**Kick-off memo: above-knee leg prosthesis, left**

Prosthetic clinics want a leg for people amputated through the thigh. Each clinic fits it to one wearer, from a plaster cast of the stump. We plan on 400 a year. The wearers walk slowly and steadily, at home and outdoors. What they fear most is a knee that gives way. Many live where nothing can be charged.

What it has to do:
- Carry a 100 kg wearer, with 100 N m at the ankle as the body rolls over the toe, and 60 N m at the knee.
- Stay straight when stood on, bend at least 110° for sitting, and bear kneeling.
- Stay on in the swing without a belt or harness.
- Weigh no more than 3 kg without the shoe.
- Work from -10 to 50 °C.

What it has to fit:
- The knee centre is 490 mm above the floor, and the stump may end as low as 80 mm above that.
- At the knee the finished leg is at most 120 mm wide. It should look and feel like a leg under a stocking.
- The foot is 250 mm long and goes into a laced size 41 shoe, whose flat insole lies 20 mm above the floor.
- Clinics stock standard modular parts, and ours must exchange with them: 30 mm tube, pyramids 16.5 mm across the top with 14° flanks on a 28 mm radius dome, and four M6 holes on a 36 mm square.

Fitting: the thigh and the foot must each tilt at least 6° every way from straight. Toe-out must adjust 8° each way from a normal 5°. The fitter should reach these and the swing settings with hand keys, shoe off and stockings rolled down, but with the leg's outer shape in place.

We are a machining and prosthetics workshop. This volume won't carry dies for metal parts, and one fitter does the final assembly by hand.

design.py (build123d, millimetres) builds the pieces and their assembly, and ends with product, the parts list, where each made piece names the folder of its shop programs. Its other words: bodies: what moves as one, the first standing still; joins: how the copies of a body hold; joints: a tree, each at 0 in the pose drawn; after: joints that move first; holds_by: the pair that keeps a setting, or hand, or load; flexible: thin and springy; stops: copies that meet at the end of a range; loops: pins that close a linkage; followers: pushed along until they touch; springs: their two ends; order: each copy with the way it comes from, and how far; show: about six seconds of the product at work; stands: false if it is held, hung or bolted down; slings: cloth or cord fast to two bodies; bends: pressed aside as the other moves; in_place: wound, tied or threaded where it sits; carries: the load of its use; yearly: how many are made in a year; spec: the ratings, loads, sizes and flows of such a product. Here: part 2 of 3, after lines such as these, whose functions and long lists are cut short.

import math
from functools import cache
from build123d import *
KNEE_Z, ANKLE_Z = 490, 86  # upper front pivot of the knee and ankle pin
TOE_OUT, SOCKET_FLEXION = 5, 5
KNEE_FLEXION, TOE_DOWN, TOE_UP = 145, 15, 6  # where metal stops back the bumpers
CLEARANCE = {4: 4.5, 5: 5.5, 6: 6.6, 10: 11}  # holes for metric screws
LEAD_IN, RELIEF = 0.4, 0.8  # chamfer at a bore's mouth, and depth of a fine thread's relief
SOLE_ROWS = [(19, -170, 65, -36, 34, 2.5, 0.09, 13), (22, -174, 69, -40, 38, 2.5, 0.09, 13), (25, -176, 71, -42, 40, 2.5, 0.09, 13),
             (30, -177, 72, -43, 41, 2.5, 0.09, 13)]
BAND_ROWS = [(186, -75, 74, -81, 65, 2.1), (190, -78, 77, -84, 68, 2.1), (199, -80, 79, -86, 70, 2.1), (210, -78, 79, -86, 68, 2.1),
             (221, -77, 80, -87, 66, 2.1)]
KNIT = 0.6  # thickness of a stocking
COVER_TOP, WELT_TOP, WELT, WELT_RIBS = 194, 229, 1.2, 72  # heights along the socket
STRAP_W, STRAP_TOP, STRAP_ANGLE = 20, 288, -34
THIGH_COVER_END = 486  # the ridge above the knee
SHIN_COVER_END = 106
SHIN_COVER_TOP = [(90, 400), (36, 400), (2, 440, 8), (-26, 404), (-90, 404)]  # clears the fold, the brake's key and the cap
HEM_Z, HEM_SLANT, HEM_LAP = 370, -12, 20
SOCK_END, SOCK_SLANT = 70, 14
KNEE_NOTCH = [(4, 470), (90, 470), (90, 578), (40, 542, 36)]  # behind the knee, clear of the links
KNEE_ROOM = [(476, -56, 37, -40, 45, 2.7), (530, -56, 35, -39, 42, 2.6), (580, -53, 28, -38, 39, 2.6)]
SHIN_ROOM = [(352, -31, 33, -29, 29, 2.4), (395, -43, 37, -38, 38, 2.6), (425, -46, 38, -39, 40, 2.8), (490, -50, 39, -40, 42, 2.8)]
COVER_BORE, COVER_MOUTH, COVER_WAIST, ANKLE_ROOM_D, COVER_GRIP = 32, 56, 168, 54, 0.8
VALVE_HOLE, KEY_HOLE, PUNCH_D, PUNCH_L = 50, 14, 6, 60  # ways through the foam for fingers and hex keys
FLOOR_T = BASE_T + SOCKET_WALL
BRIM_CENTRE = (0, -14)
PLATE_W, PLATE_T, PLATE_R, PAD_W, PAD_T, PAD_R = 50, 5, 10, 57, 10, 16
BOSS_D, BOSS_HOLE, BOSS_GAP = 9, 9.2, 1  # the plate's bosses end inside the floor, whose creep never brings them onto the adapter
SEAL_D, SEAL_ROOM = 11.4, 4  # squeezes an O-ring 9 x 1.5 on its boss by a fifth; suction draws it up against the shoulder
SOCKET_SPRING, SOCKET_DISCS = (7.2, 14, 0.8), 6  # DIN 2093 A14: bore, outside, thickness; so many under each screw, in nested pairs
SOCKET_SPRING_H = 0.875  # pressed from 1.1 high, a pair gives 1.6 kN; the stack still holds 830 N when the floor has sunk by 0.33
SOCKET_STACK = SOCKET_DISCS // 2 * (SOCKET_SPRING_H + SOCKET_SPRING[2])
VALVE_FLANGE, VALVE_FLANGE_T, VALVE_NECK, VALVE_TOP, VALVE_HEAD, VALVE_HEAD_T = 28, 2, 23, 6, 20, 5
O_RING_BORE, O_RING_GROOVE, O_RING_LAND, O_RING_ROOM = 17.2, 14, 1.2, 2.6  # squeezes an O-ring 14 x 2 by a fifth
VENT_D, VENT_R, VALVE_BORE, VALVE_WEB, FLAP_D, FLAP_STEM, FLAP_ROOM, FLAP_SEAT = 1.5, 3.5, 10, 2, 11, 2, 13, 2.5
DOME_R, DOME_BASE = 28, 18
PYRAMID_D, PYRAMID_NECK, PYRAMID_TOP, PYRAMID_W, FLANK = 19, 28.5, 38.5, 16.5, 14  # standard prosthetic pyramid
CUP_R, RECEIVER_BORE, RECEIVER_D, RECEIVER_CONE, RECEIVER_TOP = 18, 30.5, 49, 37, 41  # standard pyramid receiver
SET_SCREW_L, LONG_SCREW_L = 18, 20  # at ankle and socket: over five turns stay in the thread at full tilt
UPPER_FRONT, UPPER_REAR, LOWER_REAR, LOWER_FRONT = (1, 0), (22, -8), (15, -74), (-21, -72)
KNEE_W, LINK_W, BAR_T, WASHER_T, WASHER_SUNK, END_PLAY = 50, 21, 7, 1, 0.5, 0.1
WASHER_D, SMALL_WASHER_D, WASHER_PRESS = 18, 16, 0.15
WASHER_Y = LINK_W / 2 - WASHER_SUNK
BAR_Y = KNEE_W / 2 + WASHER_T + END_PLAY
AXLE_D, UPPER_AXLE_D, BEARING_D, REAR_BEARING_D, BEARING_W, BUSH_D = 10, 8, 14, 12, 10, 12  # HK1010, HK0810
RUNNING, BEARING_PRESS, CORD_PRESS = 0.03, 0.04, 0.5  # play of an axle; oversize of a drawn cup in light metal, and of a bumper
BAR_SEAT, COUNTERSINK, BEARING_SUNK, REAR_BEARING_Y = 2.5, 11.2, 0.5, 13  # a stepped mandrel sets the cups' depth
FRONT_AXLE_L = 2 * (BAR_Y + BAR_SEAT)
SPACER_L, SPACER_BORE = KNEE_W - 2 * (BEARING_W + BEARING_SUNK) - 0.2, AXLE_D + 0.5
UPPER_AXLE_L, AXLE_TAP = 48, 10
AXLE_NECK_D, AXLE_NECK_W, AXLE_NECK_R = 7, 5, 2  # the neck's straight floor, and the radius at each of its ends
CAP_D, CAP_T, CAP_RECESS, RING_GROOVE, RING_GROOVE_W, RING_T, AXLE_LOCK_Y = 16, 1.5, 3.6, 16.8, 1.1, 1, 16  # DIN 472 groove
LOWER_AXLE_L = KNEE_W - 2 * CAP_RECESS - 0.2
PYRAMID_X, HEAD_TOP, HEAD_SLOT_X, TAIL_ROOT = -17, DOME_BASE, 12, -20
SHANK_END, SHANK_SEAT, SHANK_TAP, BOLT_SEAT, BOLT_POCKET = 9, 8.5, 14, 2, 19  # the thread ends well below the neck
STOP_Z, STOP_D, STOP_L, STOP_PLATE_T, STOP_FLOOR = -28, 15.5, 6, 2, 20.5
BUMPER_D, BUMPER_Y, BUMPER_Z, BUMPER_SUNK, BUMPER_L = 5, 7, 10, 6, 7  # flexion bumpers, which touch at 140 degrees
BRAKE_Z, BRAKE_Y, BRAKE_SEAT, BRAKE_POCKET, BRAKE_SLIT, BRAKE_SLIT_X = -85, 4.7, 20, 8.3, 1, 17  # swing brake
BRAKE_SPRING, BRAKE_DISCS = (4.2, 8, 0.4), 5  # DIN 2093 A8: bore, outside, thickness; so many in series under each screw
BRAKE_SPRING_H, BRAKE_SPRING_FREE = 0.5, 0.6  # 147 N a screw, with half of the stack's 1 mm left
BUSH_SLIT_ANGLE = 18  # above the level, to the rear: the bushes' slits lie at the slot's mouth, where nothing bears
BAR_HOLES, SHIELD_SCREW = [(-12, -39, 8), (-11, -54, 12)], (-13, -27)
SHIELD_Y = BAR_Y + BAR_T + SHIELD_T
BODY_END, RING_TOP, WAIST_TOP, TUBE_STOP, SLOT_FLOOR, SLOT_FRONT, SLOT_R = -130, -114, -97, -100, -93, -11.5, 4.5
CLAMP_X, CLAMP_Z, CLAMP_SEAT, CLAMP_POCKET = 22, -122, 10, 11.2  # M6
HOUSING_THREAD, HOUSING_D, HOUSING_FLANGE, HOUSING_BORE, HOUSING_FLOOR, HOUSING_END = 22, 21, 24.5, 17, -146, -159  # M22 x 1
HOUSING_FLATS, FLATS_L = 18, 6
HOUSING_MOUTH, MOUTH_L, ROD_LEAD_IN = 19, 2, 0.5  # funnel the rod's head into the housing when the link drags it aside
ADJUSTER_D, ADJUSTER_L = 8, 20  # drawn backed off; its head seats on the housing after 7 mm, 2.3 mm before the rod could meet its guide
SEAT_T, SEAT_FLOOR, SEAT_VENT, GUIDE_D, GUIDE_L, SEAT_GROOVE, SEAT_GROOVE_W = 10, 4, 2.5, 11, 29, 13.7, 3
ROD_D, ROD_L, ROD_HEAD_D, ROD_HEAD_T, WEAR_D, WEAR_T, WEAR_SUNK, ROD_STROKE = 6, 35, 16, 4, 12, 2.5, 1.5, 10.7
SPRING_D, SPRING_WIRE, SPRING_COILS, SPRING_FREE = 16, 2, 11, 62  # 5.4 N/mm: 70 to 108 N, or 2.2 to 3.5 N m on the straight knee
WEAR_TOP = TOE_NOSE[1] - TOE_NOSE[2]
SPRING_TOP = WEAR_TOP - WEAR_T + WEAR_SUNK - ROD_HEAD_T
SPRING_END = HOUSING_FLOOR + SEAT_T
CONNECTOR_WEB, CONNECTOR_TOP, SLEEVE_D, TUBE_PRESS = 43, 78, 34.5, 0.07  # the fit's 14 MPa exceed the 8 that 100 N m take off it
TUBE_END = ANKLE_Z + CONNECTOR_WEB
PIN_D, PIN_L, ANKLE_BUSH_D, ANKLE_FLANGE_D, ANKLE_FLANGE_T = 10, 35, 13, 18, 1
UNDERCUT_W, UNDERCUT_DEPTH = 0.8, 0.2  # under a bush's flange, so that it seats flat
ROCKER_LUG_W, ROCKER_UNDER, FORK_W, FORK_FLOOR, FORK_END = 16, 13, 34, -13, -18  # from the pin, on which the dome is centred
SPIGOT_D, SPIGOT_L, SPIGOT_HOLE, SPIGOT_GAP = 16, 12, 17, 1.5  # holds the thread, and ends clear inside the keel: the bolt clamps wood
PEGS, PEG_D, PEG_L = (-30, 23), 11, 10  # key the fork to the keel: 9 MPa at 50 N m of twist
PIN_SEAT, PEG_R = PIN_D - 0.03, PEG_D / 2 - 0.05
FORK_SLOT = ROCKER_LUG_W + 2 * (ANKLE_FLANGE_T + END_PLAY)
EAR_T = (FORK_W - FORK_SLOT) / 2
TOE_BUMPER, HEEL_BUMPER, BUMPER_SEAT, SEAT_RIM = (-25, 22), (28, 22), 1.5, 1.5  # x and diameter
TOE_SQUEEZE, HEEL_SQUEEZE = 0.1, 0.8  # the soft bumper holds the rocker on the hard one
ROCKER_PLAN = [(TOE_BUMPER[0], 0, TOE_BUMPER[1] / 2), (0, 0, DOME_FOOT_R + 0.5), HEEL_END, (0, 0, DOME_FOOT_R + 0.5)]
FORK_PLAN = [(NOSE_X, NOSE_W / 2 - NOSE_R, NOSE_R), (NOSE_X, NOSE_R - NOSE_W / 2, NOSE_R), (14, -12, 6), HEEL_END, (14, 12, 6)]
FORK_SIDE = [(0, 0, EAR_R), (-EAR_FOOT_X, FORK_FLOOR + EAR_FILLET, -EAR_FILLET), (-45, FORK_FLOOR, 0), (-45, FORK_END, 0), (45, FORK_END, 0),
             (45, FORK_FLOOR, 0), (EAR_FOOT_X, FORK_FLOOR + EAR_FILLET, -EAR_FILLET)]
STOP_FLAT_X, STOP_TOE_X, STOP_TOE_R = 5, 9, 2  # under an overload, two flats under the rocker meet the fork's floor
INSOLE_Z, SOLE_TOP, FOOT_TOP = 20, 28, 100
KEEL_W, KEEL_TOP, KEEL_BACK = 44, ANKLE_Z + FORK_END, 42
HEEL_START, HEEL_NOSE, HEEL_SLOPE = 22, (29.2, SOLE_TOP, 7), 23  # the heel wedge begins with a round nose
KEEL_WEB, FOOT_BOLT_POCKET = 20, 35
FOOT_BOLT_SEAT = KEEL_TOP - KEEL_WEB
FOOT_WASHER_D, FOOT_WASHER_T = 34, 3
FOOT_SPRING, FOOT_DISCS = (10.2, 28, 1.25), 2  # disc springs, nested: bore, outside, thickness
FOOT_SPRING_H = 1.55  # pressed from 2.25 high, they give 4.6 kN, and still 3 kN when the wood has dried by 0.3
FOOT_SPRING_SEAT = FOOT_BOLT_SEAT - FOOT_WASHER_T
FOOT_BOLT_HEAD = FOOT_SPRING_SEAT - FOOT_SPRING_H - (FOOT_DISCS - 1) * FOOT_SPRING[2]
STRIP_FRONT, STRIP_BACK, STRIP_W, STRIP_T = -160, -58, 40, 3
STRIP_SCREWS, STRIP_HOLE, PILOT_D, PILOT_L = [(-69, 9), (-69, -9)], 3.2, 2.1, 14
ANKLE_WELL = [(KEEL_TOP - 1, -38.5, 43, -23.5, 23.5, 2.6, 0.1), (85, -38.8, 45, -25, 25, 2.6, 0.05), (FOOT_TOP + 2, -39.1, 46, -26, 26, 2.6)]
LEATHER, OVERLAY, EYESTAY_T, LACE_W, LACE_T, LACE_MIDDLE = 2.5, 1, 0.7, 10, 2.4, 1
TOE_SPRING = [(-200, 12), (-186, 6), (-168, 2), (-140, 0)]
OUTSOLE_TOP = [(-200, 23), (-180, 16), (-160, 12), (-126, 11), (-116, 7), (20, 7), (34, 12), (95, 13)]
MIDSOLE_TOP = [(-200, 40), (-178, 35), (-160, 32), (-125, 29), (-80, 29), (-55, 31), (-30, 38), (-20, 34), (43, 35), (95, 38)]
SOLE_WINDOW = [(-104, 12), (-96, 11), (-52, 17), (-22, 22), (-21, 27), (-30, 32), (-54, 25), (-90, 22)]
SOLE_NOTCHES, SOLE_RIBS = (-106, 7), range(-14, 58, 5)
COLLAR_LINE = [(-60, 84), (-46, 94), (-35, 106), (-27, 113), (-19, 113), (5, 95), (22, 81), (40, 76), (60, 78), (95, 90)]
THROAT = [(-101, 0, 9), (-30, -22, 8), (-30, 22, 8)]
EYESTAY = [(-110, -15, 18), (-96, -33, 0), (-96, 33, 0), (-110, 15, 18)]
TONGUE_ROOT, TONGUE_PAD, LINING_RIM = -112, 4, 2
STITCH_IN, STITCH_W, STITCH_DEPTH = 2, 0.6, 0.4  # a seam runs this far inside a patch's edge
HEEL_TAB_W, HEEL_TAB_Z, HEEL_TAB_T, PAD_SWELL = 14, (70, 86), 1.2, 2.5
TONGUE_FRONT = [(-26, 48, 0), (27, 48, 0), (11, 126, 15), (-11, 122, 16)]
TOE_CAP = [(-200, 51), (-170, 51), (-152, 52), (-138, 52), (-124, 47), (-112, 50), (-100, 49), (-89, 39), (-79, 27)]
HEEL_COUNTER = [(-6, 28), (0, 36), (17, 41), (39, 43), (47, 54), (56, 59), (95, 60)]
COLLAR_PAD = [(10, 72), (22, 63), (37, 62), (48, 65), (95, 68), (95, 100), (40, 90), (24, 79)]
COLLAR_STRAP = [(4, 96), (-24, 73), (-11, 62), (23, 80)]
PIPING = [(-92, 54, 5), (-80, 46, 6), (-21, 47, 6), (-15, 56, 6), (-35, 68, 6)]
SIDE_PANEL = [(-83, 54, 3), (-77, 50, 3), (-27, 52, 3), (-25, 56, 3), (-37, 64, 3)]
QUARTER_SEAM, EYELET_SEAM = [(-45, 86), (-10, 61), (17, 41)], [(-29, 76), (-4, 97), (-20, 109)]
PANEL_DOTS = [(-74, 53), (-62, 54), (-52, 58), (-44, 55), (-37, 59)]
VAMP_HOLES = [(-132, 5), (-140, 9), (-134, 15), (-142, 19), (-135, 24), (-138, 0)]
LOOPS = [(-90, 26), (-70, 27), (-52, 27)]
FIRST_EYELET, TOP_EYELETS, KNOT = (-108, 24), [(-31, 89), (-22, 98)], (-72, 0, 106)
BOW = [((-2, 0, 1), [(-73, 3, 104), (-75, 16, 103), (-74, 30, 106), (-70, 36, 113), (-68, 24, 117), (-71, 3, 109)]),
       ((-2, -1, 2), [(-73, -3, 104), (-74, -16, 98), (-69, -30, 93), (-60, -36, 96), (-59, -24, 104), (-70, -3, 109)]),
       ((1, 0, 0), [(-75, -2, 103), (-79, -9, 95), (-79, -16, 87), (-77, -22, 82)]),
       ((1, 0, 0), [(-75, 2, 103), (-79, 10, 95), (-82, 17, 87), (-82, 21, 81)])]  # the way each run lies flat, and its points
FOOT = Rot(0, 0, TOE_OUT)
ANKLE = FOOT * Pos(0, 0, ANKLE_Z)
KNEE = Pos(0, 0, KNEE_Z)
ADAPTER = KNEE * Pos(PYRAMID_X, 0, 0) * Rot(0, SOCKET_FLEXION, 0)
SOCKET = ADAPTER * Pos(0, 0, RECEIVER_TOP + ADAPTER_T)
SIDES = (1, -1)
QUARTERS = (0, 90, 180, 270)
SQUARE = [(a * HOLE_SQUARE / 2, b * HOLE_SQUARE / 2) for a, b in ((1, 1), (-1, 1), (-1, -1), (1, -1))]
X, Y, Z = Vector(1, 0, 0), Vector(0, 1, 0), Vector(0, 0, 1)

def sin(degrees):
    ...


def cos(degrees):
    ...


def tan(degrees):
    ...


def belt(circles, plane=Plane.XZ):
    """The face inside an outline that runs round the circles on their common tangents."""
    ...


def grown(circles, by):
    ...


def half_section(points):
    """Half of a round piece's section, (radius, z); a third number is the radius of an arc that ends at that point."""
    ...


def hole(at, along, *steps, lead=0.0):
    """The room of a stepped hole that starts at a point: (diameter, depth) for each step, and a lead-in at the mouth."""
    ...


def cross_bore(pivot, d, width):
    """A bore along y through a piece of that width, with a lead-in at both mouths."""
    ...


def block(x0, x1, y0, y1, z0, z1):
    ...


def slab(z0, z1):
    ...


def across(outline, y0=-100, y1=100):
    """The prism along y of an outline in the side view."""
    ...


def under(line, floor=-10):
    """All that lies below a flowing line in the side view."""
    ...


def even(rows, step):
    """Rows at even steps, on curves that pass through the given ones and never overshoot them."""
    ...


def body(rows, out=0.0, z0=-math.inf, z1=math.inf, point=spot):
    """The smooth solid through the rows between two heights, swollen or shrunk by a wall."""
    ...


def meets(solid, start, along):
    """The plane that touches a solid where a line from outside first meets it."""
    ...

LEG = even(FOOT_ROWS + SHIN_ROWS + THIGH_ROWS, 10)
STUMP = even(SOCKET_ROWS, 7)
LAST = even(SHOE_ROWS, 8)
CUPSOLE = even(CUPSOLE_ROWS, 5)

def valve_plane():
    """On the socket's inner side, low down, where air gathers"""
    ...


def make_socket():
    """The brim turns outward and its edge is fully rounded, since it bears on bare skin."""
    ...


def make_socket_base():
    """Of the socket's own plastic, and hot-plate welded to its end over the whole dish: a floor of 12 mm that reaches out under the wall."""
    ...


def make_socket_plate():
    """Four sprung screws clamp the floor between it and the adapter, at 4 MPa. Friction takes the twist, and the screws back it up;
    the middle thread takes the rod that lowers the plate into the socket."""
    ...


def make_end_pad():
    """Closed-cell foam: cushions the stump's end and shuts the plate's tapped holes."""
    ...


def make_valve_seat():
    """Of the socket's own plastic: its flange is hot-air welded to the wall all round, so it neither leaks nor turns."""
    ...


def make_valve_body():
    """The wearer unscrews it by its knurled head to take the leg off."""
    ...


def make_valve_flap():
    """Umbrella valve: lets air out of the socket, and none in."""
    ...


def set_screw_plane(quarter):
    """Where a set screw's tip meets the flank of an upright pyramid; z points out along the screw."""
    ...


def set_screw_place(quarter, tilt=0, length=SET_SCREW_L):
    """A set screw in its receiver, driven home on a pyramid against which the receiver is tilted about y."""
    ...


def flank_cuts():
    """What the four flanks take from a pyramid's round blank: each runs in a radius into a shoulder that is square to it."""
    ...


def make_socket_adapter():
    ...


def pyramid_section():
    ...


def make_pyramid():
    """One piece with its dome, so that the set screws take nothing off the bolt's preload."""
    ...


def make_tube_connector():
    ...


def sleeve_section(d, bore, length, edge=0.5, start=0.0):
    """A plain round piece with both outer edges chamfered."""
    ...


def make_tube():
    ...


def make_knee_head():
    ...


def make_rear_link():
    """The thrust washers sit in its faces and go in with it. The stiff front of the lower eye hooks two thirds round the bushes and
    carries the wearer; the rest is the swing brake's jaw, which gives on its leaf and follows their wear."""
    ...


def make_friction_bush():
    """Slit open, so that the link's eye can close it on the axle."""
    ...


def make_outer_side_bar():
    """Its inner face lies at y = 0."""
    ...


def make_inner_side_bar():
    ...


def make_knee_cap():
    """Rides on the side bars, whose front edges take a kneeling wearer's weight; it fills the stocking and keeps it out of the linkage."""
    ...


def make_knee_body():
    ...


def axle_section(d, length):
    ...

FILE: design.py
def make_front_axle():
    with BuildPart() as axle:
        revolve(half_section(axle_section(AXLE_D, FRONT_AXLE_L)), Axis.Z)
        add([hole(Z * side * FRONT_AXLE_L / 2, -side * Z, (5, AXLE_TAP), (4.2, AXLE_TAP + 2.5)) for side in SIDES], mode=Mode.SUBTRACT)
    return axle.part


def make_upper_axle():
    """The link's set screw sits in its neck. Every step bends the axle both ways there, so the neck runs out in radii."""
    with BuildPart() as axle:
        revolve(half_section(axle_section(UPPER_AXLE_D, UPPER_AXLE_L)), Axis.Z)
        with BuildSketch(Plane.XZ), Locations((AXLE_NECK_D / 2, 0)):
            RectangleRounded(UPPER_AXLE_D, AXLE_NECK_W + 2 * AXLE_NECK_R, AXLE_NECK_R, align=(Align.MIN, Align.CENTER))
        revolve(axis=Axis.Z, mode=Mode.SUBTRACT)
    return axle.part


def make_lower_axle():
    with BuildPart() as axle:
        revolve(half_section(axle_section(AXLE_D, LOWER_AXLE_L)), Axis.Z)
    return axle.part


def spacer_section():
    return sleeve_section(BEARING_D - 0.1, SPACER_BORE, SPACER_L, 0.4, -SPACER_L / 2)


def make_bearing_spacer():
    with BuildPart() as spacer:
        revolve(half_section(spacer_section()), Axis.Z)
    return spacer.part


def cap_section():
    return sleeve_section(CAP_D - 0.1, 0, CAP_T, 0.3)


def make_axle_cap():
    with BuildPart() as cap:
        revolve(half_section(cap_section()), Axis.Z)
    return cap.part


def plug(d, length):
    """A length of round elastic cord."""
    with BuildPart() as cord:
        Cylinder(d / 2, length, align=(Align.CENTER, Align.CENTER, Align.MIN))
    return cord.part


def make_extension_bumper():
    return plug(STOP_D + CORD_PRESS, STOP_L)


def stop_plate_section():
    return sleeve_section(STOP_D - 0.1, 0, STOP_PLATE_T, 0.3)


def make_stop_plate():
    """Spreads the stop screw's push over the extension bumper's back."""
    with BuildPart() as plate:
        revolve(half_section(stop_plate_section()), Axis.Z)
    return plate.part


def make_flexion_bumper():
    return plug(BUMPER_D + CORD_PRESS, BUMPER_L)


# ================================================================ spring cartridge
def housing_section():
    r = HOUSING_THREAD / 2
    return [(ADJUSTER_D / 2, HOUSING_END), (HOUSING_D / 2 - 0.5, HOUSING_END), (HOUSING_D / 2, HOUSING_END + 0.5), (HOUSING_D / 2, TUBE_STOP - 2.5),
            (HOUSING_FLANGE / 2, TUBE_STOP - 2.5), (HOUSING_FLANGE / 2, TUBE_STOP), (r - RELIEF, TUBE_STOP), (r - RELIEF, TUBE_STOP + 2),
            (r, TUBE_STOP + 2),
            (r, SLOT_FLOOR - 0.7), (r - 0.7, SLOT_FLOOR), (HOUSING_MOUTH / 2, SLOT_FLOOR), (HOUSING_BORE / 2, SLOT_FLOOR - MOUTH_L),
            (HOUSING_BORE / 2, HOUSING_FLOOR), (ADJUSTER_D / 2, HOUSING_FLOOR)]


def make_spring_housing():
    with BuildPart() as housing:
        revolve(half_section(housing_section()), Axis.Z)
        add([block(-15, 15, HOUSING_FLATS / 2, 15, HOUSING_END, HOUSING_END + FLATS_L).rotate(Axis.Z, turn) for turn in (0, 180)], mode=Mode.SUBTRACT)
    return housing.part


def seat_section():
    r, bore, groove = HOUSING_BORE / 2 - 0.08, ROD_D / 2, SEAT_GROOVE / 2
    low, high = ((SEAT_T + side * SEAT_GROOVE_W) / 2 for side in (-1, 1))
    return [(SEAT_VENT / 2, 0), (r - 0.5, 0), (r, 0.5), (r, low), (groove, low), (groove, high), (r, high), (r, SEAT_T), (GUIDE_D / 2, SEAT_T),
            (GUIDE_D / 2, SEAT_T + GUIDE_L - 1), (GUIDE_D / 2 - 1, SEAT_T + GUIDE_L), (bore, SEAT_T + GUIDE_L), (bore, SEAT_FLOOR),
            (SEAT_VENT / 2, SEAT_FLOOR)]


def make_spring_seat():
    with BuildPart() as seat:
        revolve(half_section(seat_section()), Axis.Z)
    return seat.part


def rod_section():
    """From the head's underside."""
    r = ROD_D / 2 - 0.04
    return [(0, -ROD_L), (r - 0.6, -ROD_L), (r, 0.6 - ROD_L), (r, 0), (ROD_HEAD_D / 2 - ROD_LEAD_IN, 0), (ROD_HEAD_D / 2, ROD_LEAD_IN),
            (ROD_HEAD_D / 2, ROD_HEAD_T - 0.5), (ROD_HEAD_D / 2 - 0.5, ROD_HEAD_T),
            (WEAR_D / 2, ROD_HEAD_T), (WEAR_D / 2, ROD_HEAD_T - WEAR_SUNK), (0, ROD_HEAD_T - WEAR_SUNK)]


def make_spring_rod():
    with BuildPart() as rod:
        revolve(half_section(rod_section()), Axis.Z)
    return rod.part


def wear_pad_section():
    return sleeve_section(WEAR_D + 0.08, 0, WEAR_T, 0.3)


def make_wear_pad():
    with BuildPart() as pad:
        revolve(half_section(wear_pad_section()), Axis.Z)
    return pad.part


def make_extension_spring():
    return ring(SPRING_D - 2 * SPRING_WIRE, SPRING_D, SPRING_TOP - SPRING_END)


# ================================================================ ankle, from its pin
def rocker_lug():
    """Each toe has a flat that lands square on the fork's floor at its end of the range."""
    corner = lambda x, angle: (x, (FORK_FLOOR + STOP_TOE_R + abs(x) * sin(angle)) / cos(angle), STOP_TOE_R)
    return [(-STOP_TOE_X - STOP_TOE_R, ROCKER_UNDER), corner(-STOP_TOE_X, TOE_UP), corner(-STOP_FLAT_X, TOE_UP),
            corner(STOP_FLAT_X, TOE_DOWN), corner(STOP_TOE_X, TOE_DOWN), (STOP_TOE_X + STOP_TOE_R, ROCKER_UNDER)]


def make_ankle_rocker():
    r = PYRAMID_D / 2
    with BuildPart() as rocker:
        revolve(half_section([*pyramid_section()[:3], (r, PYRAMID_TOP), (0, PYRAMID_TOP)]), Axis.Z)
        add(flank_cuts(), mode=Mode.SUBTRACT)
        extrude(belt(ROCKER_PLAN, Plane.XY.offset(ROCKER_UNDER)), amount=DOME_BASE - ROCKER_UNDER, dir=Z)
        extrude(belt(rocker_lug()), amount=ROCKER_LUG_W / 2, both=True)
        add(cross_bore((0, 0), PIN_SEAT, ROCKER_LUG_W), mode=Mode.SUBTRACT)
        add(hole((HEEL_BUMPER[0], 0, ROCKER_UNDER), Z, (HEEL_BUMPER[1], BUMPER_SEAT)), mode=Mode.SUBTRACT)
    return rocker.part


FORK_STUBS = [(0, SPIGOT_D / 2, SPIGOT_L), *[(x, PEG_R, PEG_L) for x in PEGS]]  # x, radius, length


def make_ankle_fork():
    """Each ear has a lead-in on both faces: the bushes go in from the slot."""
    with BuildPart() as fork:
        extrude(belt(FORK_PLAN, Plane.XY.offset(FORK_END)), amount=30, dir=Z)
        add(across(FORK_SIDE), mode=Mode.INTERSECT)
        add([block(-40, 40, y0, y1, FORK_FLOOR, 20) for y0, y1 in ((-30, -FORK_W / 2), (-FORK_SLOT / 2, FORK_SLOT / 2), (FORK_W / 2, 30))], mode=Mode.SUBTRACT)
        with Locations(*[Y * side * (FORK_SLOT + EAR_T) / 2 for side in SIDES]):
            add(cross_bore((0, 0), ANKLE_BUSH_D, EAR_T), mode=Mode.SUBTRACT)
        for x, r, length in FORK_STUBS:
            end = FORK_END - length
            revolve(half_section([(x, FORK_END), (x, end), (x + r - LEAD_IN, end), (x + r, end + LEAD_IN), (x + r, FORK_END)]), Axis((x, 0, 0), Z))
        add(hole(Z * FORK_FLOOR, -Z, (10, 30)), mode=Mode.SUBTRACT)
        add([hole((x, 0, FORK_FLOOR), -Z, (d, BUMPER_SEAT)) for x, d in (TOE_BUMPER, HEEL_BUMPER)], mode=Mode.SUBTRACT)
    return fork.part


def ankle_bush_section():
    """From the flange's back; pressing it in closes the bore by half of its play."""
    r, bore, neck = ANKLE_BUSH_D / 2 + 0.02, PIN_D / 2 + 0.04, ANKLE_BUSH_D / 2 - UNDERCUT_DEPTH
    return [(bore + 0.3, -ANKLE_FLANGE_T), (ANKLE_FLANGE_D / 2, -ANKLE_FLANGE_T), (ANKLE_FLANGE_D / 2, 0), (neck, 0), (neck, UNDERCUT_W), (r, UNDERCUT_W),
            (r, EAR_T - 0.8), (r - 0.3, EAR_T), (bore, EAR_T), (bore, 0.3 - ANKLE_FLANGE_T)]


def make_ankle_bush():
    with BuildPart() as bush:
        revolve(half_section(ankle_bush_section()), Axis.Z)
    return bush.part


def make_toe_bumper():
    return plug(TOE_BUMPER[1], ROCKER_UNDER - FORK_FLOOR + BUMPER_SEAT + TOE_SQUEEZE)


def make_heel_bumper():
    return plug(HEEL_BUMPER[1], ROCKER_UNDER - FORK_FLOOR + 2 * BUMPER_SEAT + HEEL_SQUEEZE)


# ================================================================ foot
def heel_line(end):
    """The top of the heel wedge, which keel and upper lie on, from its nose back to that x."""
    x, z, r = HEEL_NOSE
    return [(HEEL_START, SOLE_TOP, 0), (x, z, -r), (end, z + r / cos(HEEL_SLOPE) + (end - x) * tan(HEEL_SLOPE), 0)]


def keel_outline():
    return [(-104, SOLE_TOP + 4, 4), *heel_line(KEEL_BACK), (KEEL_BACK, KEEL_TOP), (-40, KEEL_TOP), (-78, 66, -18)]


def make_keel():
    """The fork's two pegs line the foot up and keep it from turning."""
    with BuildPart() as keel:
        extrude(belt(keel_outline()), amount=KEEL_W / 2, both=True)
        add(hole(Z * SOLE_TOP, Z, (FOOT_BOLT_POCKET, FOOT_BOLT_SEAT - SOLE_TOP), (CLEARANCE[10], 50)), mode=Mode.SUBTRACT)
        add(hole(Z * KEEL_TOP, -Z, (SPIGOT_HOLE, SPIGOT_L + SPIGOT_GAP)), mode=Mode.SUBTRACT)
        add([hole((x, 0, KEEL_TOP), -Z, (PEG_D, PEG_L + 1)) for x in PEGS], mode=Mode.SUBTRACT)
        add([hole((x, y, SOLE_TOP), Z, (PILOT_D, PILOT_L)) for x, y in STRIP_SCREWS], mode=Mode.SUBTRACT)
    return keel.part


def strip_outline(by=0.0):
    return grown([(STRIP_FRONT + STRIP_W / 2, 0, STRIP_W / 2), (STRIP_BACK - 5, 5 - STRIP_W / 2, 5), (STRIP_BACK - 5, STRIP_W / 2 - 5, 5)], by)


def make_toe_strip():
    """Belting, screwed to the keel and bonded between upper and sole: it ties the foam toes to the keel where they bend."""
    with BuildPart() as strip:
        extrude(belt(strip_outline(), Plane.XY), amount=STRIP_T, dir=Z)
        with Locations(*STRIP_SCREWS):
            Hole(STRIP_HOLE / 2)
    return strip.part


def above_heel():
    return across([(-250, SOLE_TOP), *heel_line(130), (130, 200), (-250, 200)])


def foot_outside():
    return body(LEG, 0, z1=FOOT_TOP + 30)


def keel_room():
    return across(keel_outline(), -KEEL_W / 2, KEEL_W / 2)


def ankle_well():
    return body(even(ANKLE_WELL, 10)).intersect(slab(KEEL_TOP, 200))[0]


def make_foot_upper():
    with BuildPart() as upper:
        add(foot_outside())
        add(slab(0, FOOT_TOP), mode=Mode.INTERSECT)
        add(above_heel(), mode=Mode.INTERSECT)
        add(keel_room(), mode=Mode.SUBTRACT)
        add(ankle_well(), mode=Mode.SUBTRACT)
    return upper.part


def make_heel_wedge():
    with BuildPart() as wedge:
        add(foot_outside())
        add(across([(100, SOLE_TOP), *[(x, z, -r) for x, z, r in heel_line(100)[::-1]]]), mode=Mode.INTERSECT)
    return wedge.part


def sole_outside():
    return body(even(SOLE_ROWS, 3))


def strip_room():
    return Solid.extrude(belt(strip_outline(0.2), Plane.XY.offset(SOLE_TOP)), -Z * STRIP_T)


def make_foot_sole():
    with BuildPart() as sole:
        add(sole_outside())
        add(slab(INSOLE_Z, SOLE_TOP), mode=Mode.INTERSECT)
        add(strip_room(), mode=Mode.SUBTRACT)
        add(hole((0, 0, 0), Z, (FOOT_BOLT_POCKET, 40)), mode=Mode.SUBTRACT)
    return sole.part


def make_sole_plug():
    return plug(FOOT_BOLT_POCKET + 1, SOLE_TOP - INSOLE_Z)


# ================================================================ covers, stockings and band
ON_SOCKET = FOOT.inverse() * SOCKET


def thigh_ends():
    return (ON_SOCKET * slab(-400, COVER_TOP)).intersect(slab(THIGH_COVER_END, 900))[0]


def thigh_outside():
    return body(LEG, 0, THIGH_COVER_END - 20)


def socket_room():
    return ON_SOCKET * body(STUMP, -COVER_GRIP, 0, COVER_TOP + 30)


def valve_hole():
    centre = (ON_SOCKET * valve_plane().offset(4).location).position
    return hole(centre - Y * 14, Y, (VALVE_HOLE, 60))


def key_ways(receiver, quarters):
    """Where holes are bored through a cover, in line with a receiver's set screws; z points in."""
    return [Plane(FOOT.inverse() * receiver * set_screw_plane(q).offset(PUNCH_L).location * Rot(180, 0, 0)) for q in quarters]


THIGH_KEY_WAYS, SHIN_KEY_WAYS = key_ways(ADAPTER, QUARTERS[1:]), key_ways(ANKLE, QUARTERS)  # the thigh's rear screw lies open


def make_thigh_cover():
    with BuildPart() as cover:
        add(thigh_outside())
        add(thigh_ends(), mode=Mode.INTERSECT)
        add(socket_room(), mode=Mode.SUBTRACT)
        add(body(even(KNEE_ROOM, 20)), mode=Mode.SUBTRACT)
        add(across(KNEE_NOTCH), mode=Mode.SUBTRACT)
        add(valve_hole(), mode=Mode.SUBTRACT)
        add([hole(at.origin, at.z_dir, (PUNCH_D, PUNCH_L)) for at in THIGH_KEY_WAYS], mode=Mode.SUBTRACT)
    return cover.part


def below_shin_top():
    return across([(-90, 0), (90, 0), *SHIN_COVER_TOP])


def shin_outside():
    return body(LEG, 0, 40, KNEE_Z + 10)


def connector_room():
    """Clears the receiver; the cover only grips the connector's sleeve, and slides off for service."""
    r = SLEEVE_D / 2 - COVER_GRIP
    return Solid.revolve(half_section([(0, ANKLE_Z), (ANKLE_ROOM_D / 2 + 0.7, ANKLE_Z), (ANKLE_ROOM_D / 2, ANKLE_Z + RECEIVER_CONE + 2),
                                       (r + 0.5, ANKLE_Z + CONNECTOR_WEB + 6), (r, ANKLE_Z + CONNECTOR_TOP + 1), (COVER_BORE / 2, COVER_WAIST),
                                       (0, COVER_WAIST)]), 360, Axis.Z)


def tube_room():
    """Round the tube and, above it, round the knee's lower half."""
    bore = Solid.make_cone(COVER_BORE / 2, COVER_MOUTH / 2, SHIN_ROOM[0][0] + 5 - COVER_WAIST, Plane.XY.offset(COVER_WAIST))
    return bore + body(even(SHIN_ROOM, 12))


def key_hole():
    """Lets the key reach the knee's clamp bolt."""
    return FOOT.inverse() * hole((CLAMP_X, 0, KNEE_Z + CLAMP_Z), Y, (KEY_HOLE, 70))


def make_shin_cover():
    with BuildPart() as cover:
        add(shin_outside())
        add(slab(SHIN_COVER_END, 600), mode=Mode.INTERSECT)
        add(below_shin_top(), mode=Mode.INTERSECT)
        add(connector_room(), mode=Mode.SUBTRACT)
        add(tube_room(), mode=Mode.SUBTRACT)
        add(key_hole(), mode=Mode.SUBTRACT)
        add([hole(at.origin, at.z_dir, (PUNCH_D, PUNCH_L)) for at in SHIN_KEY_WAYS], mode=Mode.SUBTRACT)
    return cover.part

def above_hem(by=0):
    return Pos(0, 0, HEM_Z + by) * Rot(0, HEM_SLANT, 0) * slab(0, 600)


def make_shin_stocking():
    with BuildPart() as stocking:
        add(body(LEG, KNIT, 40, HEM_Z + 60))
        add(Pos(0, 0, SOCK_END) * Rot(0, SOCK_SLANT, 0) * slab(0, 600), mode=Mode.INTERSECT)
        add(above_hem(HEM_LAP), mode=Mode.SUBTRACT)
        add(shin_outside(), mode=Mode.SUBTRACT)
    return stocking.part


def make_thigh_stocking():
    """Two layers of knit, which span the knee and lap over the shin stocking; a hemmed opening leaves the valve free"""
    with BuildPart() as stocking:
        add(body(LEG, 2 * KNIT, HEM_Z - 40))
        add(ON_SOCKET * slab(-600, COVER_TOP), mode=Mode.INTERSECT)
        add(above_hem(), mode=Mode.INTERSECT)
        add(body(LEG, KNIT, HEM_Z - 40, HEM_Z + 60) - above_hem(HEM_LAP), mode=Mode.SUBTRACT)
        add(body(LEG, 0, HEM_Z - 40), mode=Mode.SUBTRACT)
        add(valve_hole(), mode=Mode.SUBTRACT)
    return stocking.part


def over_socket(out):
    return body(STUMP, out, COVER_TOP - 30, STRAP_TOP + 30)


def make_thigh_band():
    with BuildPart() as band:
        add(body(even(BAND_ROWS, 4)))
        add((ON_SOCKET.inverse() * body(LEG, 2 * KNIT, 680)).intersect(slab(0, COVER_TOP))[0], mode=Mode.SUBTRACT)
        add(over_socket(WELT), mode=Mode.SUBTRACT)
    return band.part


def make_band_welt():
    """The band's knitted edge, which grips the socket."""
    with BuildPart() as welt:
        add(over_socket(WELT))
        add(slab(COVER_TOP, WELT_TOP), mode=Mode.INTERSECT)
        add(over_socket(0), mode=Mode.SUBTRACT)
        with Locations((0, -10, WELT_TOP - 4.5)), PolarLocations(78, WELT_RIBS):
            Box(24, 1.2, 5.5, mode=Mode.SUBTRACT)
    return welt.part


def make_band_strap():
    with BuildPart() as strap:
        add(over_socket(1.5))
        add(block(30, 150, -STRAP_W / 2, STRAP_W / 2, WELT_TOP, STRAP_TOP).rotate(Axis.Z, STRAP_ANGLE).moved(Pos(*BRIM_CENTRE)), mode=Mode.INTERSECT)
        add(over_socket(0), mode=Mode.SUBTRACT)
    return strap.part


# ================================================================ sneaker, bought
def layer(outline, inside, outside):
    """What a prism holds of the layer between two distances from the shoe's surface."""
    return body(LAST, outside).intersect(outline)[0] - body(LAST, inside)


def make_shoe_outsole():
    with BuildPart() as outsole:
        add(body(CUPSOLE))
        add(across([(-200, -5), (95, -5), *OUTSOLE_TOP[::-1]]), mode=Mode.INTERSECT)
        add(under(TOE_SPRING), mode=Mode.SUBTRACT)
        add([block(x - 0.6, x + 0.6, -60, 60, -1, 4) for x in SOLE_NOTCHES], mode=Mode.SUBTRACT)
    return outsole.part


def above_midsole():
    return across([*MIDSOLE_TOP, (95, 200), (-200, 200)])


def make_shoe_midsole():
    ribs = [across([(x, 27), (x + 1.6, 27), (x - 0.4, 33), (x - 2, 33)]) for x in SOLE_RIBS]
    seam = across([(x, z - 5.5) for x, z in MIDSOLE_TOP[:5]] + [(x, z - 4.7) for x, z in MIDSOLE_TOP[4::-1]])
    with BuildPart() as midsole:
        add(body(CUPSOLE))
        add(across([*OUTSOLE_TOP, *MIDSOLE_TOP[::-1]]), mode=Mode.INTERSECT)
        add(body(LAST), mode=Mode.SUBTRACT)
        add(across(SOLE_WINDOW) - body(CUPSOLE, -2), mode=Mode.SUBTRACT)
        add(Compound([*ribs, seam]) - body(CUPSOLE, -0.7), mode=Mode.SUBTRACT)
    return midsole.part


def below_collar():
    return under([(-200, 70), (-100, 80), *COLLAR_LINE]).intersect(slab(INSOLE_Z + 0.5, 200))[0]


def throat():
    return Solid.extrude(belt(THROAT, Plane.XY.offset(50)), Z * 100)


def make_shoe_upper():
    with BuildPart() as upper:
        add(layer(below_collar(), -LEATHER, 0))
        add(throat(), mode=Mode.SUBTRACT)
        add([hole((x, y, 45), Z, (1.4, 30)) for x, y in {(x, 4 + side * y) for x, y in VAMP_HOLES for side in SIDES}], mode=Mode.SUBTRACT)
        add([hole((x, -60, z), Y, (4, 120)) for x, z in TOP_EYELETS], mode=Mode.SUBTRACT)
        add(across([*QUARTER_SEAM, *[(x, z + 0.8) for x, z in QUARTER_SEAM[::-1]]]) - body(LAST, -0.6), mode=Mode.SUBTRACT)
        add(across([*EYELET_SEAM, *[(x - 1, z) for x, z in EYELET_SEAM[::-1]]]) - body(LAST, -STITCH_DEPTH), mode=Mode.SUBTRACT)
    return upper.part


def make_shoe_insole():
    """Its rim is cupped round the foot's sole"""
    with BuildPart() as insole:
        add(body(LAST, -LEATHER))
        add(slab(INSOLE_Z + 0.5, SOLE_TOP), mode=Mode.INTERSECT)
        add(sole_outside(), mode=Mode.SUBTRACT)
    return insole.part


def tongue_layer(outline, start, end):
    """The tongue lies inside the vamp; start and end are shares of its padding."""
    front, back = (Pos(share * TONGUE_PAD, 0, -share * TONGUE_PAD / 2) * body(LAST, -LEATHER) for share in (start, end))
    with BuildPart() as tongue:
        add(front)
        extrude(belt(outline, Plane.YZ.offset(TONGUE_ROOT)), amount=90, mode=Mode.INTERSECT)
        add(back, mode=Mode.SUBTRACT)
    return tongue.part


def make_shoe_tongue():
    return tongue_layer(TONGUE_FRONT, 0, 0.5)


def make_shoe_tongue_lining():
    return tongue_layer([(y, z + LINING_RIM, r) for y, z, r in TONGUE_FRONT], 0.5, 1)


def overlay(outline, thickness=OVERLAY, seam=None):
    """A patch sewn on the upper; seam gives the prism of its edge, moved so far inward."""
    with BuildPart() as patch:
        add(layer(outline, 0, thickness))
        if seam:
            add(seam(STITCH_IN) - seam(STITCH_IN + STITCH_W) - body(LAST, thickness - STITCH_DEPTH), mode=Mode.SUBTRACT)
    return patch.part


def make_shoe_toe_cap():
    return overlay(under(TOE_CAP).intersect(above_midsole())[0], seam=lambda inward: under([(x, z - inward) for x, z in TOE_CAP]))


def make_shoe_heel_counter():
    return overlay(under(HEEL_COUNTER).intersect(above_midsole())[0])


def make_shoe_collar_pad():
    return overlay(across(COLLAR_PAD).intersect(below_collar())[0], PAD_SWELL)


def make_shoe_heel_tab():
    with BuildPart() as tab:
        add(layer(block(60, 100, -HEEL_TAB_W / 2, HEEL_TAB_W / 2, *HEEL_TAB_Z), PAD_SWELL, PAD_SWELL + HEEL_TAB_T))
    return tab.part


def make_shoe_eyestay():
    edge = lambda inward: Pos(inward, 0, 0) * Solid.extrude(belt(EYESTAY, Plane.XY.offset(52)), Z * 40)
    return overlay(edge(0) - throat(), EYESTAY_T, edge)


def on_side(outline, side):
    return across(outline, 10 * side, 60 * side)


def make_shoe_strap(side):
    return overlay(on_side(COLLAR_STRAP, side), 1.4)


def make_shoe_piping(side):
    return overlay(on_side(PIPING, side) - across(grown(PIPING, -3.2)), 1.5)


def make_shoe_panel(side):
    return overlay(on_side(SIDE_PANEL, side).cut(*[hole((x, 0, z), side * Y, (1.2, 70)) for x, z in PANEL_DOTS]), 1.4,
                   lambda inward: across(grown(SIDE_PANEL, -inward)))


def on_vamp(x, y):
    return meets(body(LAST), (x, y + LACE_MIDDLE, 200), -Z)


def on_quarter(x, z, side):
    return meets(body(LAST), (x, side * 100, z), -side * Y)


def make_shoe_loop():
    with BuildPart() as loop:
        extrude(belt([(-3.8, 1.4, 1.6), (3.8, 1.4, 1.6)], Plane.YZ), amount=4.5, both=True)
    return loop.part


def make_shoe_eyelet():
    with BuildPart() as eyelet:
        revolve(half_section([(2, 0), (3.8, 0), (3.4, 1.2), (2.4, 1.2)]), Axis.Z)
    return eyelet.part


def make_shoe_lace_tag():
    with BuildPart() as tag:
        extrude(belt([(-5.5, -13), (5.5, -13), (5.5, 13), (-5.5, 13)], Plane.XY), amount=1)
    return tag.part


def loop_places():
    return [on_vamp(x, side * y).location for x, y in LOOPS for side in SIDES]


def first_eyelet_places():
    return [on_vamp(FIRST_EYELET[0], side * (FIRST_EYELET[1] + 1.5)).offset(EYESTAY_T).location for side in SIDES]


def ribbon(points, wide, width=LACE_W):
    """A run of flat lace that starts with its width along a direction."""
    path = Edge.make_spline(points)
    start = Plane(path @ 0, x_dir=wide - (path % 0) * wide.dot(path % 0), z_dir=path % 0)
    return Solid.sweep(start * Face(Wire([Edge.make_ellipse(width / 2, LACE_T / 2)])), Wire([path]))


def lace_runs():
    eyes = [FIRST_EYELET, *[(x, y - 4) for x, y in LOOPS]]
    runs = []
    for k, ((x0, y0), (x1, y1)) in enumerate([(FIRST_EYELET, FIRST_EYELET), *zip(eyes, eyes[1:])]):
        for side, arch in ((1, 0.6), (-1, 2.2))[:2 if k else 1]:
            stations = [(x0 + (x1 - x0) * t, side * (y0 - (y0 + y1) * t), 2 + arch * sin(180 * t)) for t in (-0.03, 0.25, 0.5, 0.75, 1.02)]
            runs.append(ribbon([on_vamp(x, y).offset(lift).origin for x, y, lift in stations[::side]], on_vamp((x0 + x1) / 2, 0).x_dir,
                               LACE_W if k else LACE_W / 2))
    runs.append(ribbon([Vector(KNOT) - Z * 2, Vector(-70, 1, 94), on_vamp(-61, 0).offset(1).origin], Y, 8))
    for side in SIDES:
        eyelet = on_quarter(*TOP_EYELETS[0], side).offset(2.8).origin
        runs.append(ribbon([eyelet, eyelet + Vector(-13, -3 * side, 1), Vector(-59, side * 16, 97), Vector(KNOT) + Vector(2, 2 * side, -2)], Z, 5))
    return runs + [ribbon([Vector(p) for p in points], Vector(wide), 7) for wide, points in BOW]


def make_shoe_lace():
    with BuildPart() as lace:
        with Locations(KNOT):
            Sphere(6.5)
        for run in lace_runs():
            add(run)
        add([place * make_shoe_loop() for place in loop_places()], mode=Mode.SUBTRACT)
        add([place * make_shoe_eyelet() for place in first_eyelet_places()], mode=Mode.SUBTRACT)
    return lace.part


# ================================================================ standard parts
def ring(bore, d, width):
    with BuildPart() as part:
        revolve(half_section([(bore / 2, 0), (d / 2, 0), (d / 2, width), (bore / 2, width)]), Axis.Z)
    return part.part


def slit_ring(bore, d, width, gap):
    with BuildPart() as part:
        add(ring(bore, d, width))
        add(block(0, d, -gap / 2, gap / 2, -1, width + 1), mode=Mode.SUBTRACT)
    return part.part


def o_ring(bore, cord):
    with BuildPart() as part:
        Torus((bore + cord) / 2, cord / 2)
    return part.part


def screw(d, length, head, top, key, socket):
    """Shank toward -z; the head's outline runs from the shank outward and up to the top."""
    edge = min(0.6, d / 8)
    with BuildPart() as part:
        revolve(half_section([(0, -length), (d / 2 - edge, -length), (d / 2, edge - length), *head, (0, top)]), Axis.Z)
        with BuildSketch(Plane.XY.offset(top)):
            RegularPolygon(key / 2, 6, major_radius=False)
        extrude(amount=-socket, mode=Mode.SUBTRACT)
    return part.part


def cap_screw(d, length, head_d, key):
    return screw(d, length, [(d / 2, 0), (head_d / 2, 0), (head_d / 2, 0.9 * d), (0.45 * head_d, d)], d, key, 0.55 * d)


def set_screw(d, length):
    return screw(d, length, [(d / 2, 0)], 0, d / 2, 0.39 * length)


def countersunk_screw(d, length, key):
    return screw(d, length, [(d / 2, -0.62 * d), (1.12 * d, 0)], 0, key, 0.44 * d)


def button_screw():
    return screw(6, 20, [(3, 0), (5.25, 0), (5.25, 0.5), (4.3, 2), (2.5, 3.3)], 3.3, 4, 2)


def wood_screw():
    with BuildPart() as part:
        revolve(half_section([(0, -16), (0.1, -16), (1.5, -12.4), (1.5, -1.5), (3, 0), (0, 0)]), Axis.Z)
    return part.part


def disc_spring(bore, d, thickness, height):
    """Stands on its outer edge."""
    with BuildPart() as part:
        revolve(half_section([(bore / 2, height - thickness), (d / 2, 0), (d / 2, thickness), (bore / 2, height)]), Axis.Z)
    return part.part


# ================================================================ assembly
def pivot(point, y=0.0, side=1):
    """On an axle of the knee at that distance from the middle, with z pointing outward."""
    return KNEE * Pos(point[0], side * y, point[1]) * Rot(-90 * side, 0, 0)


def from_rear(x, y, z):
    return KNEE * Pos(x, y, z) * Rot(0, 90, 0)


def brake_disc(k, side):
    """Every second disc of a stack is turned over; each is drawn free, and so reaches into the next."""
    return from_rear(BRAKE_SEAT + k * BRAKE_SPRING_H + k % 2 * BRAKE_SPRING_FREE, side * BRAKE_Y, BRAKE_Z) * Rot(180 * (k % 2), 0, 0)


def socket_disc(k, x, y):
    """The discs under a socket screw lie nested in pairs, and every second pair is turned over."""
    pair, turned = k // 2, k // 2 % 2
    drop = pair * (SOCKET_SPRING_H + SOCKET_SPRING[2]) + k % 2 * SOCKET_SPRING[2] + turned * SOCKET_SPRING_H
    return ADAPTER * Pos(x, y, RECEIVER_TOP - drop) * Rot(180 * (1 - turned), 0, 0)


FRONT_PIVOTS = (UPPER_FRONT, LOWER_FRONT)
VALVE = SOCKET * valve_plane().location

if __name__ == "__main__":
    alignment_screw, long_screw, axle_set_screw = set_screw(8, SET_SCREW_L), set_screw(8, LONG_SCREW_L), set_screw(5, 6)
    socket_screw, axle_screw, friction_screw = button_screw(), countersunk_screw(5, 12, 3), cap_screw(4, 12, 7, 3)
    shield_screw, strip_screw, friction_spring = countersunk_screw(4, 8, 2.5), wood_screw(), disc_spring(*BRAKE_SPRING, BRAKE_SPRING_FREE)
    socket_spring, foot_spring = disc_spring(*SOCKET_SPRING, SOCKET_SPRING_H), disc_spring(*FOOT_SPRING, FOOT_SPRING_H)
    front_bearing, rear_bearing = ring(AXLE_D, BEARING_D, BEARING_W), ring(UPPER_AXLE_D, REAR_BEARING_D, BEARING_W)
    thrust_washer, small_washer = ring(AXLE_D + 0.2, WASHER_D, WASHER_T), ring(UPPER_AXLE_D + 0.2, SMALL_WASHER_D, WASHER_T)
    friction_bush, c_ring = make_friction_bush(), slit_ring(13.4, RING_GROOVE, RING_T, 4)
    front_axle, spacer, axle_cap = make_front_axle(), make_bearing_spacer(), make_axle_cap()
    flexion_bumper, ankle_bush = make_flexion_bumper(), make_ankle_bush()
    plate_seal, shoe_loop, shoe_eyelet = o_ring(BOSS_D, 1.5), make_shoe_loop(), make_shoe_eyelet()
    assembly = Compound(children=[
        FOOT * make_keel(),  # Keel-1
        FOOT * make_foot_upper(),  # Foot upper-1
        FOOT * make_heel_wedge(),  # Heel wedge-1
        FOOT * make_foot_sole(),  # Foot sole-1
        FOOT * Pos(0, 0, SOLE_TOP - STRIP_T) * make_toe_strip(),  # Toe strip-1
        *[FOOT * Pos(x, y, SOLE_TOP - STRIP_T) * Rot(180, 0, 0) * strip_screw for x, y in STRIP_SCREWS],  # Strip screw
        FOOT * Pos(0, 0, INSOLE_Z) * make_sole_plug(),  # Sole plug-1
        FOOT * Pos(0, 0, FOOT_SPRING_SEAT) * ring(11, FOOT_WASHER_D, FOOT_WASHER_T),  # Foot washer-1
        *[FOOT * Pos(0, 0, FOOT_SPRING_SEAT - k * FOOT_SPRING[2]) * Rot(180, 0, 0) * foot_spring for k in range(FOOT_DISCS)],  # Foot spring
        FOOT * Pos(0, 0, FOOT_BOLT_HEAD) * Rot(180, 0, 0) * cap_screw(10, 25, 16, 8),  # Foot bolt-1
        ANKLE * make_ankle_fork(),  # Ankle fork-1
        *[ANKLE * Pos(0, side * FORK_SLOT / 2, 0) * Rot(-90 * side, 0, 0) * ankle_bush for side in SIDES],  # Ankle bush
        ANKLE * Pos(TOE_BUMPER[0], 0, FORK_FLOOR - BUMPER_SEAT) * make_toe_bumper(),  # Toe bumper-1
        ANKLE * Pos(HEEL_BUMPER[0], 0, FORK_FLOOR - BUMPER_SEAT) * make_heel_bumper(),  # Heel bumper-1
        ANKLE * make_ankle_rocker(),  # Ankle rocker-1
        ANKLE * Pos(0, -PIN_L / 2, 0) * Rot(-90, 0, 0) * Solid.revolve(half_section(sleeve_section(PIN_D, 0, PIN_L, 1)), 360, Axis.Z),  # Ankle pin-1
        ANKLE * make_tube_connector(),  # Tube connector-1
        *[ANKLE * set_screw_place(q) * alignment_screw for q in QUARTERS],  # Alignment screw
        Pos(0, 0, TUBE_END) * make_tube(),  # Tube-1
        KNEE * make_knee_body(),  # Knee body-1
        pivot((CLAMP_X, CLAMP_Z), CLAMP_SEAT) * cap_screw(6, 20, 10, 5),  # Clamp bolt-1
        pivot(LOWER_REAR) * make_lower_axle(),  # Lower axle-1
        *[from_rear(LOWER_REAR[0] + (AXLE_D - RUNNING) / 2 + 6, side * AXLE_LOCK_Y, LOWER_REAR[1]) * axle_set_screw for side in SIDES],  # Axle set screw
        *[pivot(LOWER_REAR, KNEE_W / 2 - CAP_RECESS, side) * axle_cap for side in SIDES],  # Axle cap
        *[pivot(LOWER_REAR, KNEE_W / 2 - CAP_RECESS + CAP_T + 0.05, side) * c_ring for side in SIDES],  # C-ring
        KNEE * make_spring_housing(),  # Spring housing-1
        KNEE * Pos(0, 0, HOUSING_FLOOR - ADJUSTER_L) * Rot(180, 0, 0) * cap_screw(ADJUSTER_D, ADJUSTER_L, 13, 6),  # Spring adjuster-1
        KNEE * Pos(0, 0, HOUSING_FLOOR) * make_spring_seat(),  # Spring seat-1
        KNEE * Pos(0, 0, HOUSING_FLOOR + SEAT_T / 2) * o_ring(13.3, 2),  # Seat O-ring-1
        KNEE * Pos(0, 0, SPRING_END) * make_extension_spring(),  # Extension spring-1
        KNEE * Pos(0, 0, SPRING_TOP) * make_spring_rod(),  # Spring rod-1
        KNEE * Pos(0, 0, WEAR_TOP - WEAR_T) * make_wear_pad(),  # Wear pad-1
        KNEE * make_rear_link(),  # Rear link-1
        *[pivot(LOWER_REAR, 0, side) * Rot(0, 0, -BUSH_SLIT_ANGLE * side) * friction_bush for side in SIDES],  # Friction bush
        *[brake_disc(k, side) * friction_spring for k in range(BRAKE_DISCS) for side in SIDES],  # Friction spring
        *[from_rear(BRAKE_SEAT + BRAKE_DISCS * BRAKE_SPRING_H, side * BRAKE_Y, BRAKE_Z) * friction_screw for side in SIDES],  # Friction screw
        from_rear(HEAD_SLOT_X, 0, STOP_Z) * make_extension_bumper(),  # Extension bumper-1
        from_rear(HEAD_SLOT_X + STOP_L, 0, STOP_Z) * make_stop_plate(),  # Stop plate-1
        from_rear(HEAD_SLOT_X + STOP_L + STOP_PLATE_T + 10, 0, STOP_Z) * set_screw(10, 10),  # Stop screw-1
        pivot(UPPER_REAR) * make_upper_axle(),  # Upper axle-1
        from_rear(UPPER_REAR[0] + AXLE_NECK_D / 2 + 6, 0, UPPER_REAR[1]) * axle_set_screw,  # Axle set screw-3
        *[pivot(UPPER_REAR, WASHER_Y, side) * small_washer for side in SIDES],  # Small thrust washer
        *[pivot(LOWER_REAR, WASHER_Y, side) * thrust_washer for side in SIDES],  # Thrust washer
        *[pivot(point, BAR_Y - WASHER_T, side) * thrust_washer for point in FRONT_PIVOTS for side in SIDES],  # Thrust washer
        KNEE * Pos(0, -BAR_Y, 0) * make_outer_side_bar(),  # Outer side bar-1
        KNEE * Pos(0, BAR_Y, 0) * make_inner_side_bar(),  # Inner side bar-1
        KNEE * make_knee_cap(),  # Knee cap-1
        *[pivot(SHIELD_SCREW, SHIELD_Y, side) * shield_screw for side in SIDES],  # Knee cap screw
        *[pivot(point) * front_axle for point in FRONT_PIVOTS],  # Front axle
        *[pivot(point, BAR_Y + BAR_T, side) * axle_screw for point in FRONT_PIVOTS for side in SIDES],  # Axle screw
        *[pivot(point, KNEE_W / 2 - BEARING_SUNK - BEARING_W, side) * front_bearing for point in FRONT_PIVOTS for side in SIDES],  # Front bearing
        *[pivot(point) * spacer for point in FRONT_PIVOTS],  # Bearing spacer
        *[pivot(UPPER_REAR, REAR_BEARING_Y, side) * rear_bearing for side in SIDES],  # Rear bearing
        KNEE * make_knee_head(),  # Knee head-1
        *[from_rear(HEAD_SLOT_X - BUMPER_SUNK, side * BUMPER_Y, BUMPER_Z) * flexion_bumper for side in SIDES],  # Flexion bumper
        KNEE * Pos(PYRAMID_X, 0, 0) * make_pyramid(),  # Pyramid-1
        KNEE * Pos(PYRAMID_X, 0, BOLT_SEAT - 1.6) * ring(10.5, 18, 1.6),  # Pyramid washer-1
        KNEE * Pos(PYRAMID_X, 0, BOLT_SEAT - 1.6) * Rot(180, 0, 0) * cap_screw(10, 20, 16, 8),  # Pyramid bolt-1
        ADAPTER * make_socket_adapter(),  # Socket adapter-1
        *[ADAPTER * set_screw_place(q, SOCKET_FLEXION, LONG_SCREW_L) * long_screw for q in QUARTERS],  # Long alignment screw
        *[socket_disc(k, x, y) * socket_spring for k in range(SOCKET_DISCS) for x, y in SQUARE],  # Socket spring
        *[ADAPTER * Pos(x, y, RECEIVER_TOP - SOCKET_STACK) * Rot(180, 0, 0) * socket_screw for x, y in SQUARE],  # Socket screw
        SOCKET * make_socket(),  # Socket-1
        SOCKET * make_socket_base(),  # Socket base-1
        SOCKET * Pos(0, 0, FLOOR_T) * make_socket_plate(),  # Socket plate-1
        *[SOCKET * Pos(x, y, SEAL_ROOM - 1) * plate_seal for x, y in SQUARE],  # Plate O-ring
        SOCKET * Pos(0, 0, FLOOR_T + PLATE_T) * make_end_pad(),  # End pad-1
        VALVE * make_valve_seat(),  # Valve seat-1
        VALVE * Pos(0, 0, VALVE_TOP) * make_valve_body(),  # Valve body-1
        VALVE * Pos(0, 0, VALVE_TOP - O_RING_LAND - O_RING_ROOM / 2) * o_ring(O_RING_GROOVE, 2),  # Valve O-ring-1
        VALVE * Pos(0, 0, VALVE_TOP + FLAP_SEAT) * make_valve_flap(),  # Valve flap-1
        FOOT * make_shin_cover(),  # Shin cover-1
        FOOT * make_thigh_cover(),  # Thigh cover-1
        FOOT * make_shin_stocking(),  # Shin stocking-1
        FOOT * make_thigh_stocking(),  # Thigh stocking-1
        SOCKET * make_thigh_band(),  # Thigh band-1
        SOCKET * make_band_welt(),  # Band welt-1
        SOCKET * make_band_strap(),  # Band strap-1
        FOOT * make_shoe_outsole(),  # Shoe outsole-1
        FOOT * make_shoe_midsole(),  # Shoe midsole-1
        FOOT * make_shoe_insole(),  # Shoe insole-1
        FOOT * make_shoe_upper(),  # Shoe upper-1
        FOOT * make_shoe_tongue(),  # Shoe tongue-1
        FOOT * make_shoe_tongue_lining(),  # Shoe tongue lining-1
        FOOT * make_shoe_toe_cap(),  # Shoe toe cap-1
        FOOT * make_shoe_heel_counter(),  # Shoe heel counter-1
        FOOT * make_shoe_collar_pad(),  # Shoe collar pad-1
        FOOT * make_shoe_heel_tab(),  # Shoe heel tab-1
        FOOT * make_shoe_eyestay(),  # Shoe eyestay-1
        FOOT * make_shoe_strap(-1),  # Shoe outer strap-1
        FOOT * make_shoe_strap(1),  # Shoe inner strap-1
        FOOT * make_shoe_piping(-1),  # Shoe outer piping-1
        FOOT * make_shoe_piping(1),  # Shoe inner piping-1
        FOOT * make_shoe_panel(-1),  # Shoe outer panel-1
        FOOT * make_shoe_panel(1),  # Shoe inner panel-1
        *[FOOT * place * shoe_loop for place in loop_places()],  # Shoe loop
        *[FOOT * on_quarter(x, z, side).location * shoe_eyelet for x, z in TOP_EYELETS for side in SIDES],  # Shoe eyelet
        *[FOOT * place * shoe_eyelet for place in first_eyelet_places()],  # Shoe eyelet
        FOOT * make_shoe_lace(),  # Shoe lace-1
        FOOT * on_vamp(FIRST_EYELET[0], 0).offset(4).location * make_shoe_lace_tag(),  # Shoe lace tag-1
    ])


def made(folder, material, finish):
    return {"folder": folder, "material": material, "finish": finish}


def bought(name, material, finish, grams):
    return {"bought": name, "material": material, "finish": finish, "grams": grams}


def copies(name, *numbers):
    return [f"{name}-{n}" for n in numbers]


def world(place, *point):
    return [round(v, 4) for v in (place * Pos(*point)).position]


def way(place, *direction):
    return [round(v, 6) for v in (place * Pos(*direction)).position - place.position]


def knee_point(point):
    return world(KNEE, point[0], 0, point[1])


def thread(male, d, pitch, start, end):
    return {"male": male, "d": d, "pitch": pitch, "from": list(start), "to": list(end)}


def put(names, origin=None, travel=40):
    names = [names] if isinstance(names, str) else names
    return {"put": names, "from": list(origin), "travel": travel} if origin else {"put": names}


def both_sides(name, first=1, travel=20, place=KNEE):
    return [put(f"{name}-{first + k}", way(place, 0, side, 0), travel) for k, side in enumerate(SIDES)]


ANKLE_SCREWS = copies("Alignment screw", 1, 2, 3, 4)
SOCKET_SCREWS = copies("Long alignment screw", 1, 2, 3, 4)
LINK_WASHERS = copies("Small thrust washer", 1, 2) + copies("Thrust washer", 1, 2)
BRAKE_SPRINGS = copies("Friction spring", *range(1, 2 * BRAKE_DISCS + 1))
SOCKET_SPRINGS = copies("Socket spring", *range(1, 4 * SOCKET_DISCS + 1))
SCREW_BODIES = {copy: f"set screw {n}" for n, copy in enumerate(ANKLE_SCREWS + SOCKET_SCREWS, 1)}


def alignment_screws(place, names):
    return [put(name, way(place * set_screw_plane(q).location, 0, 0, 1), 20) for name, q in zip(names, QUARTERS)]
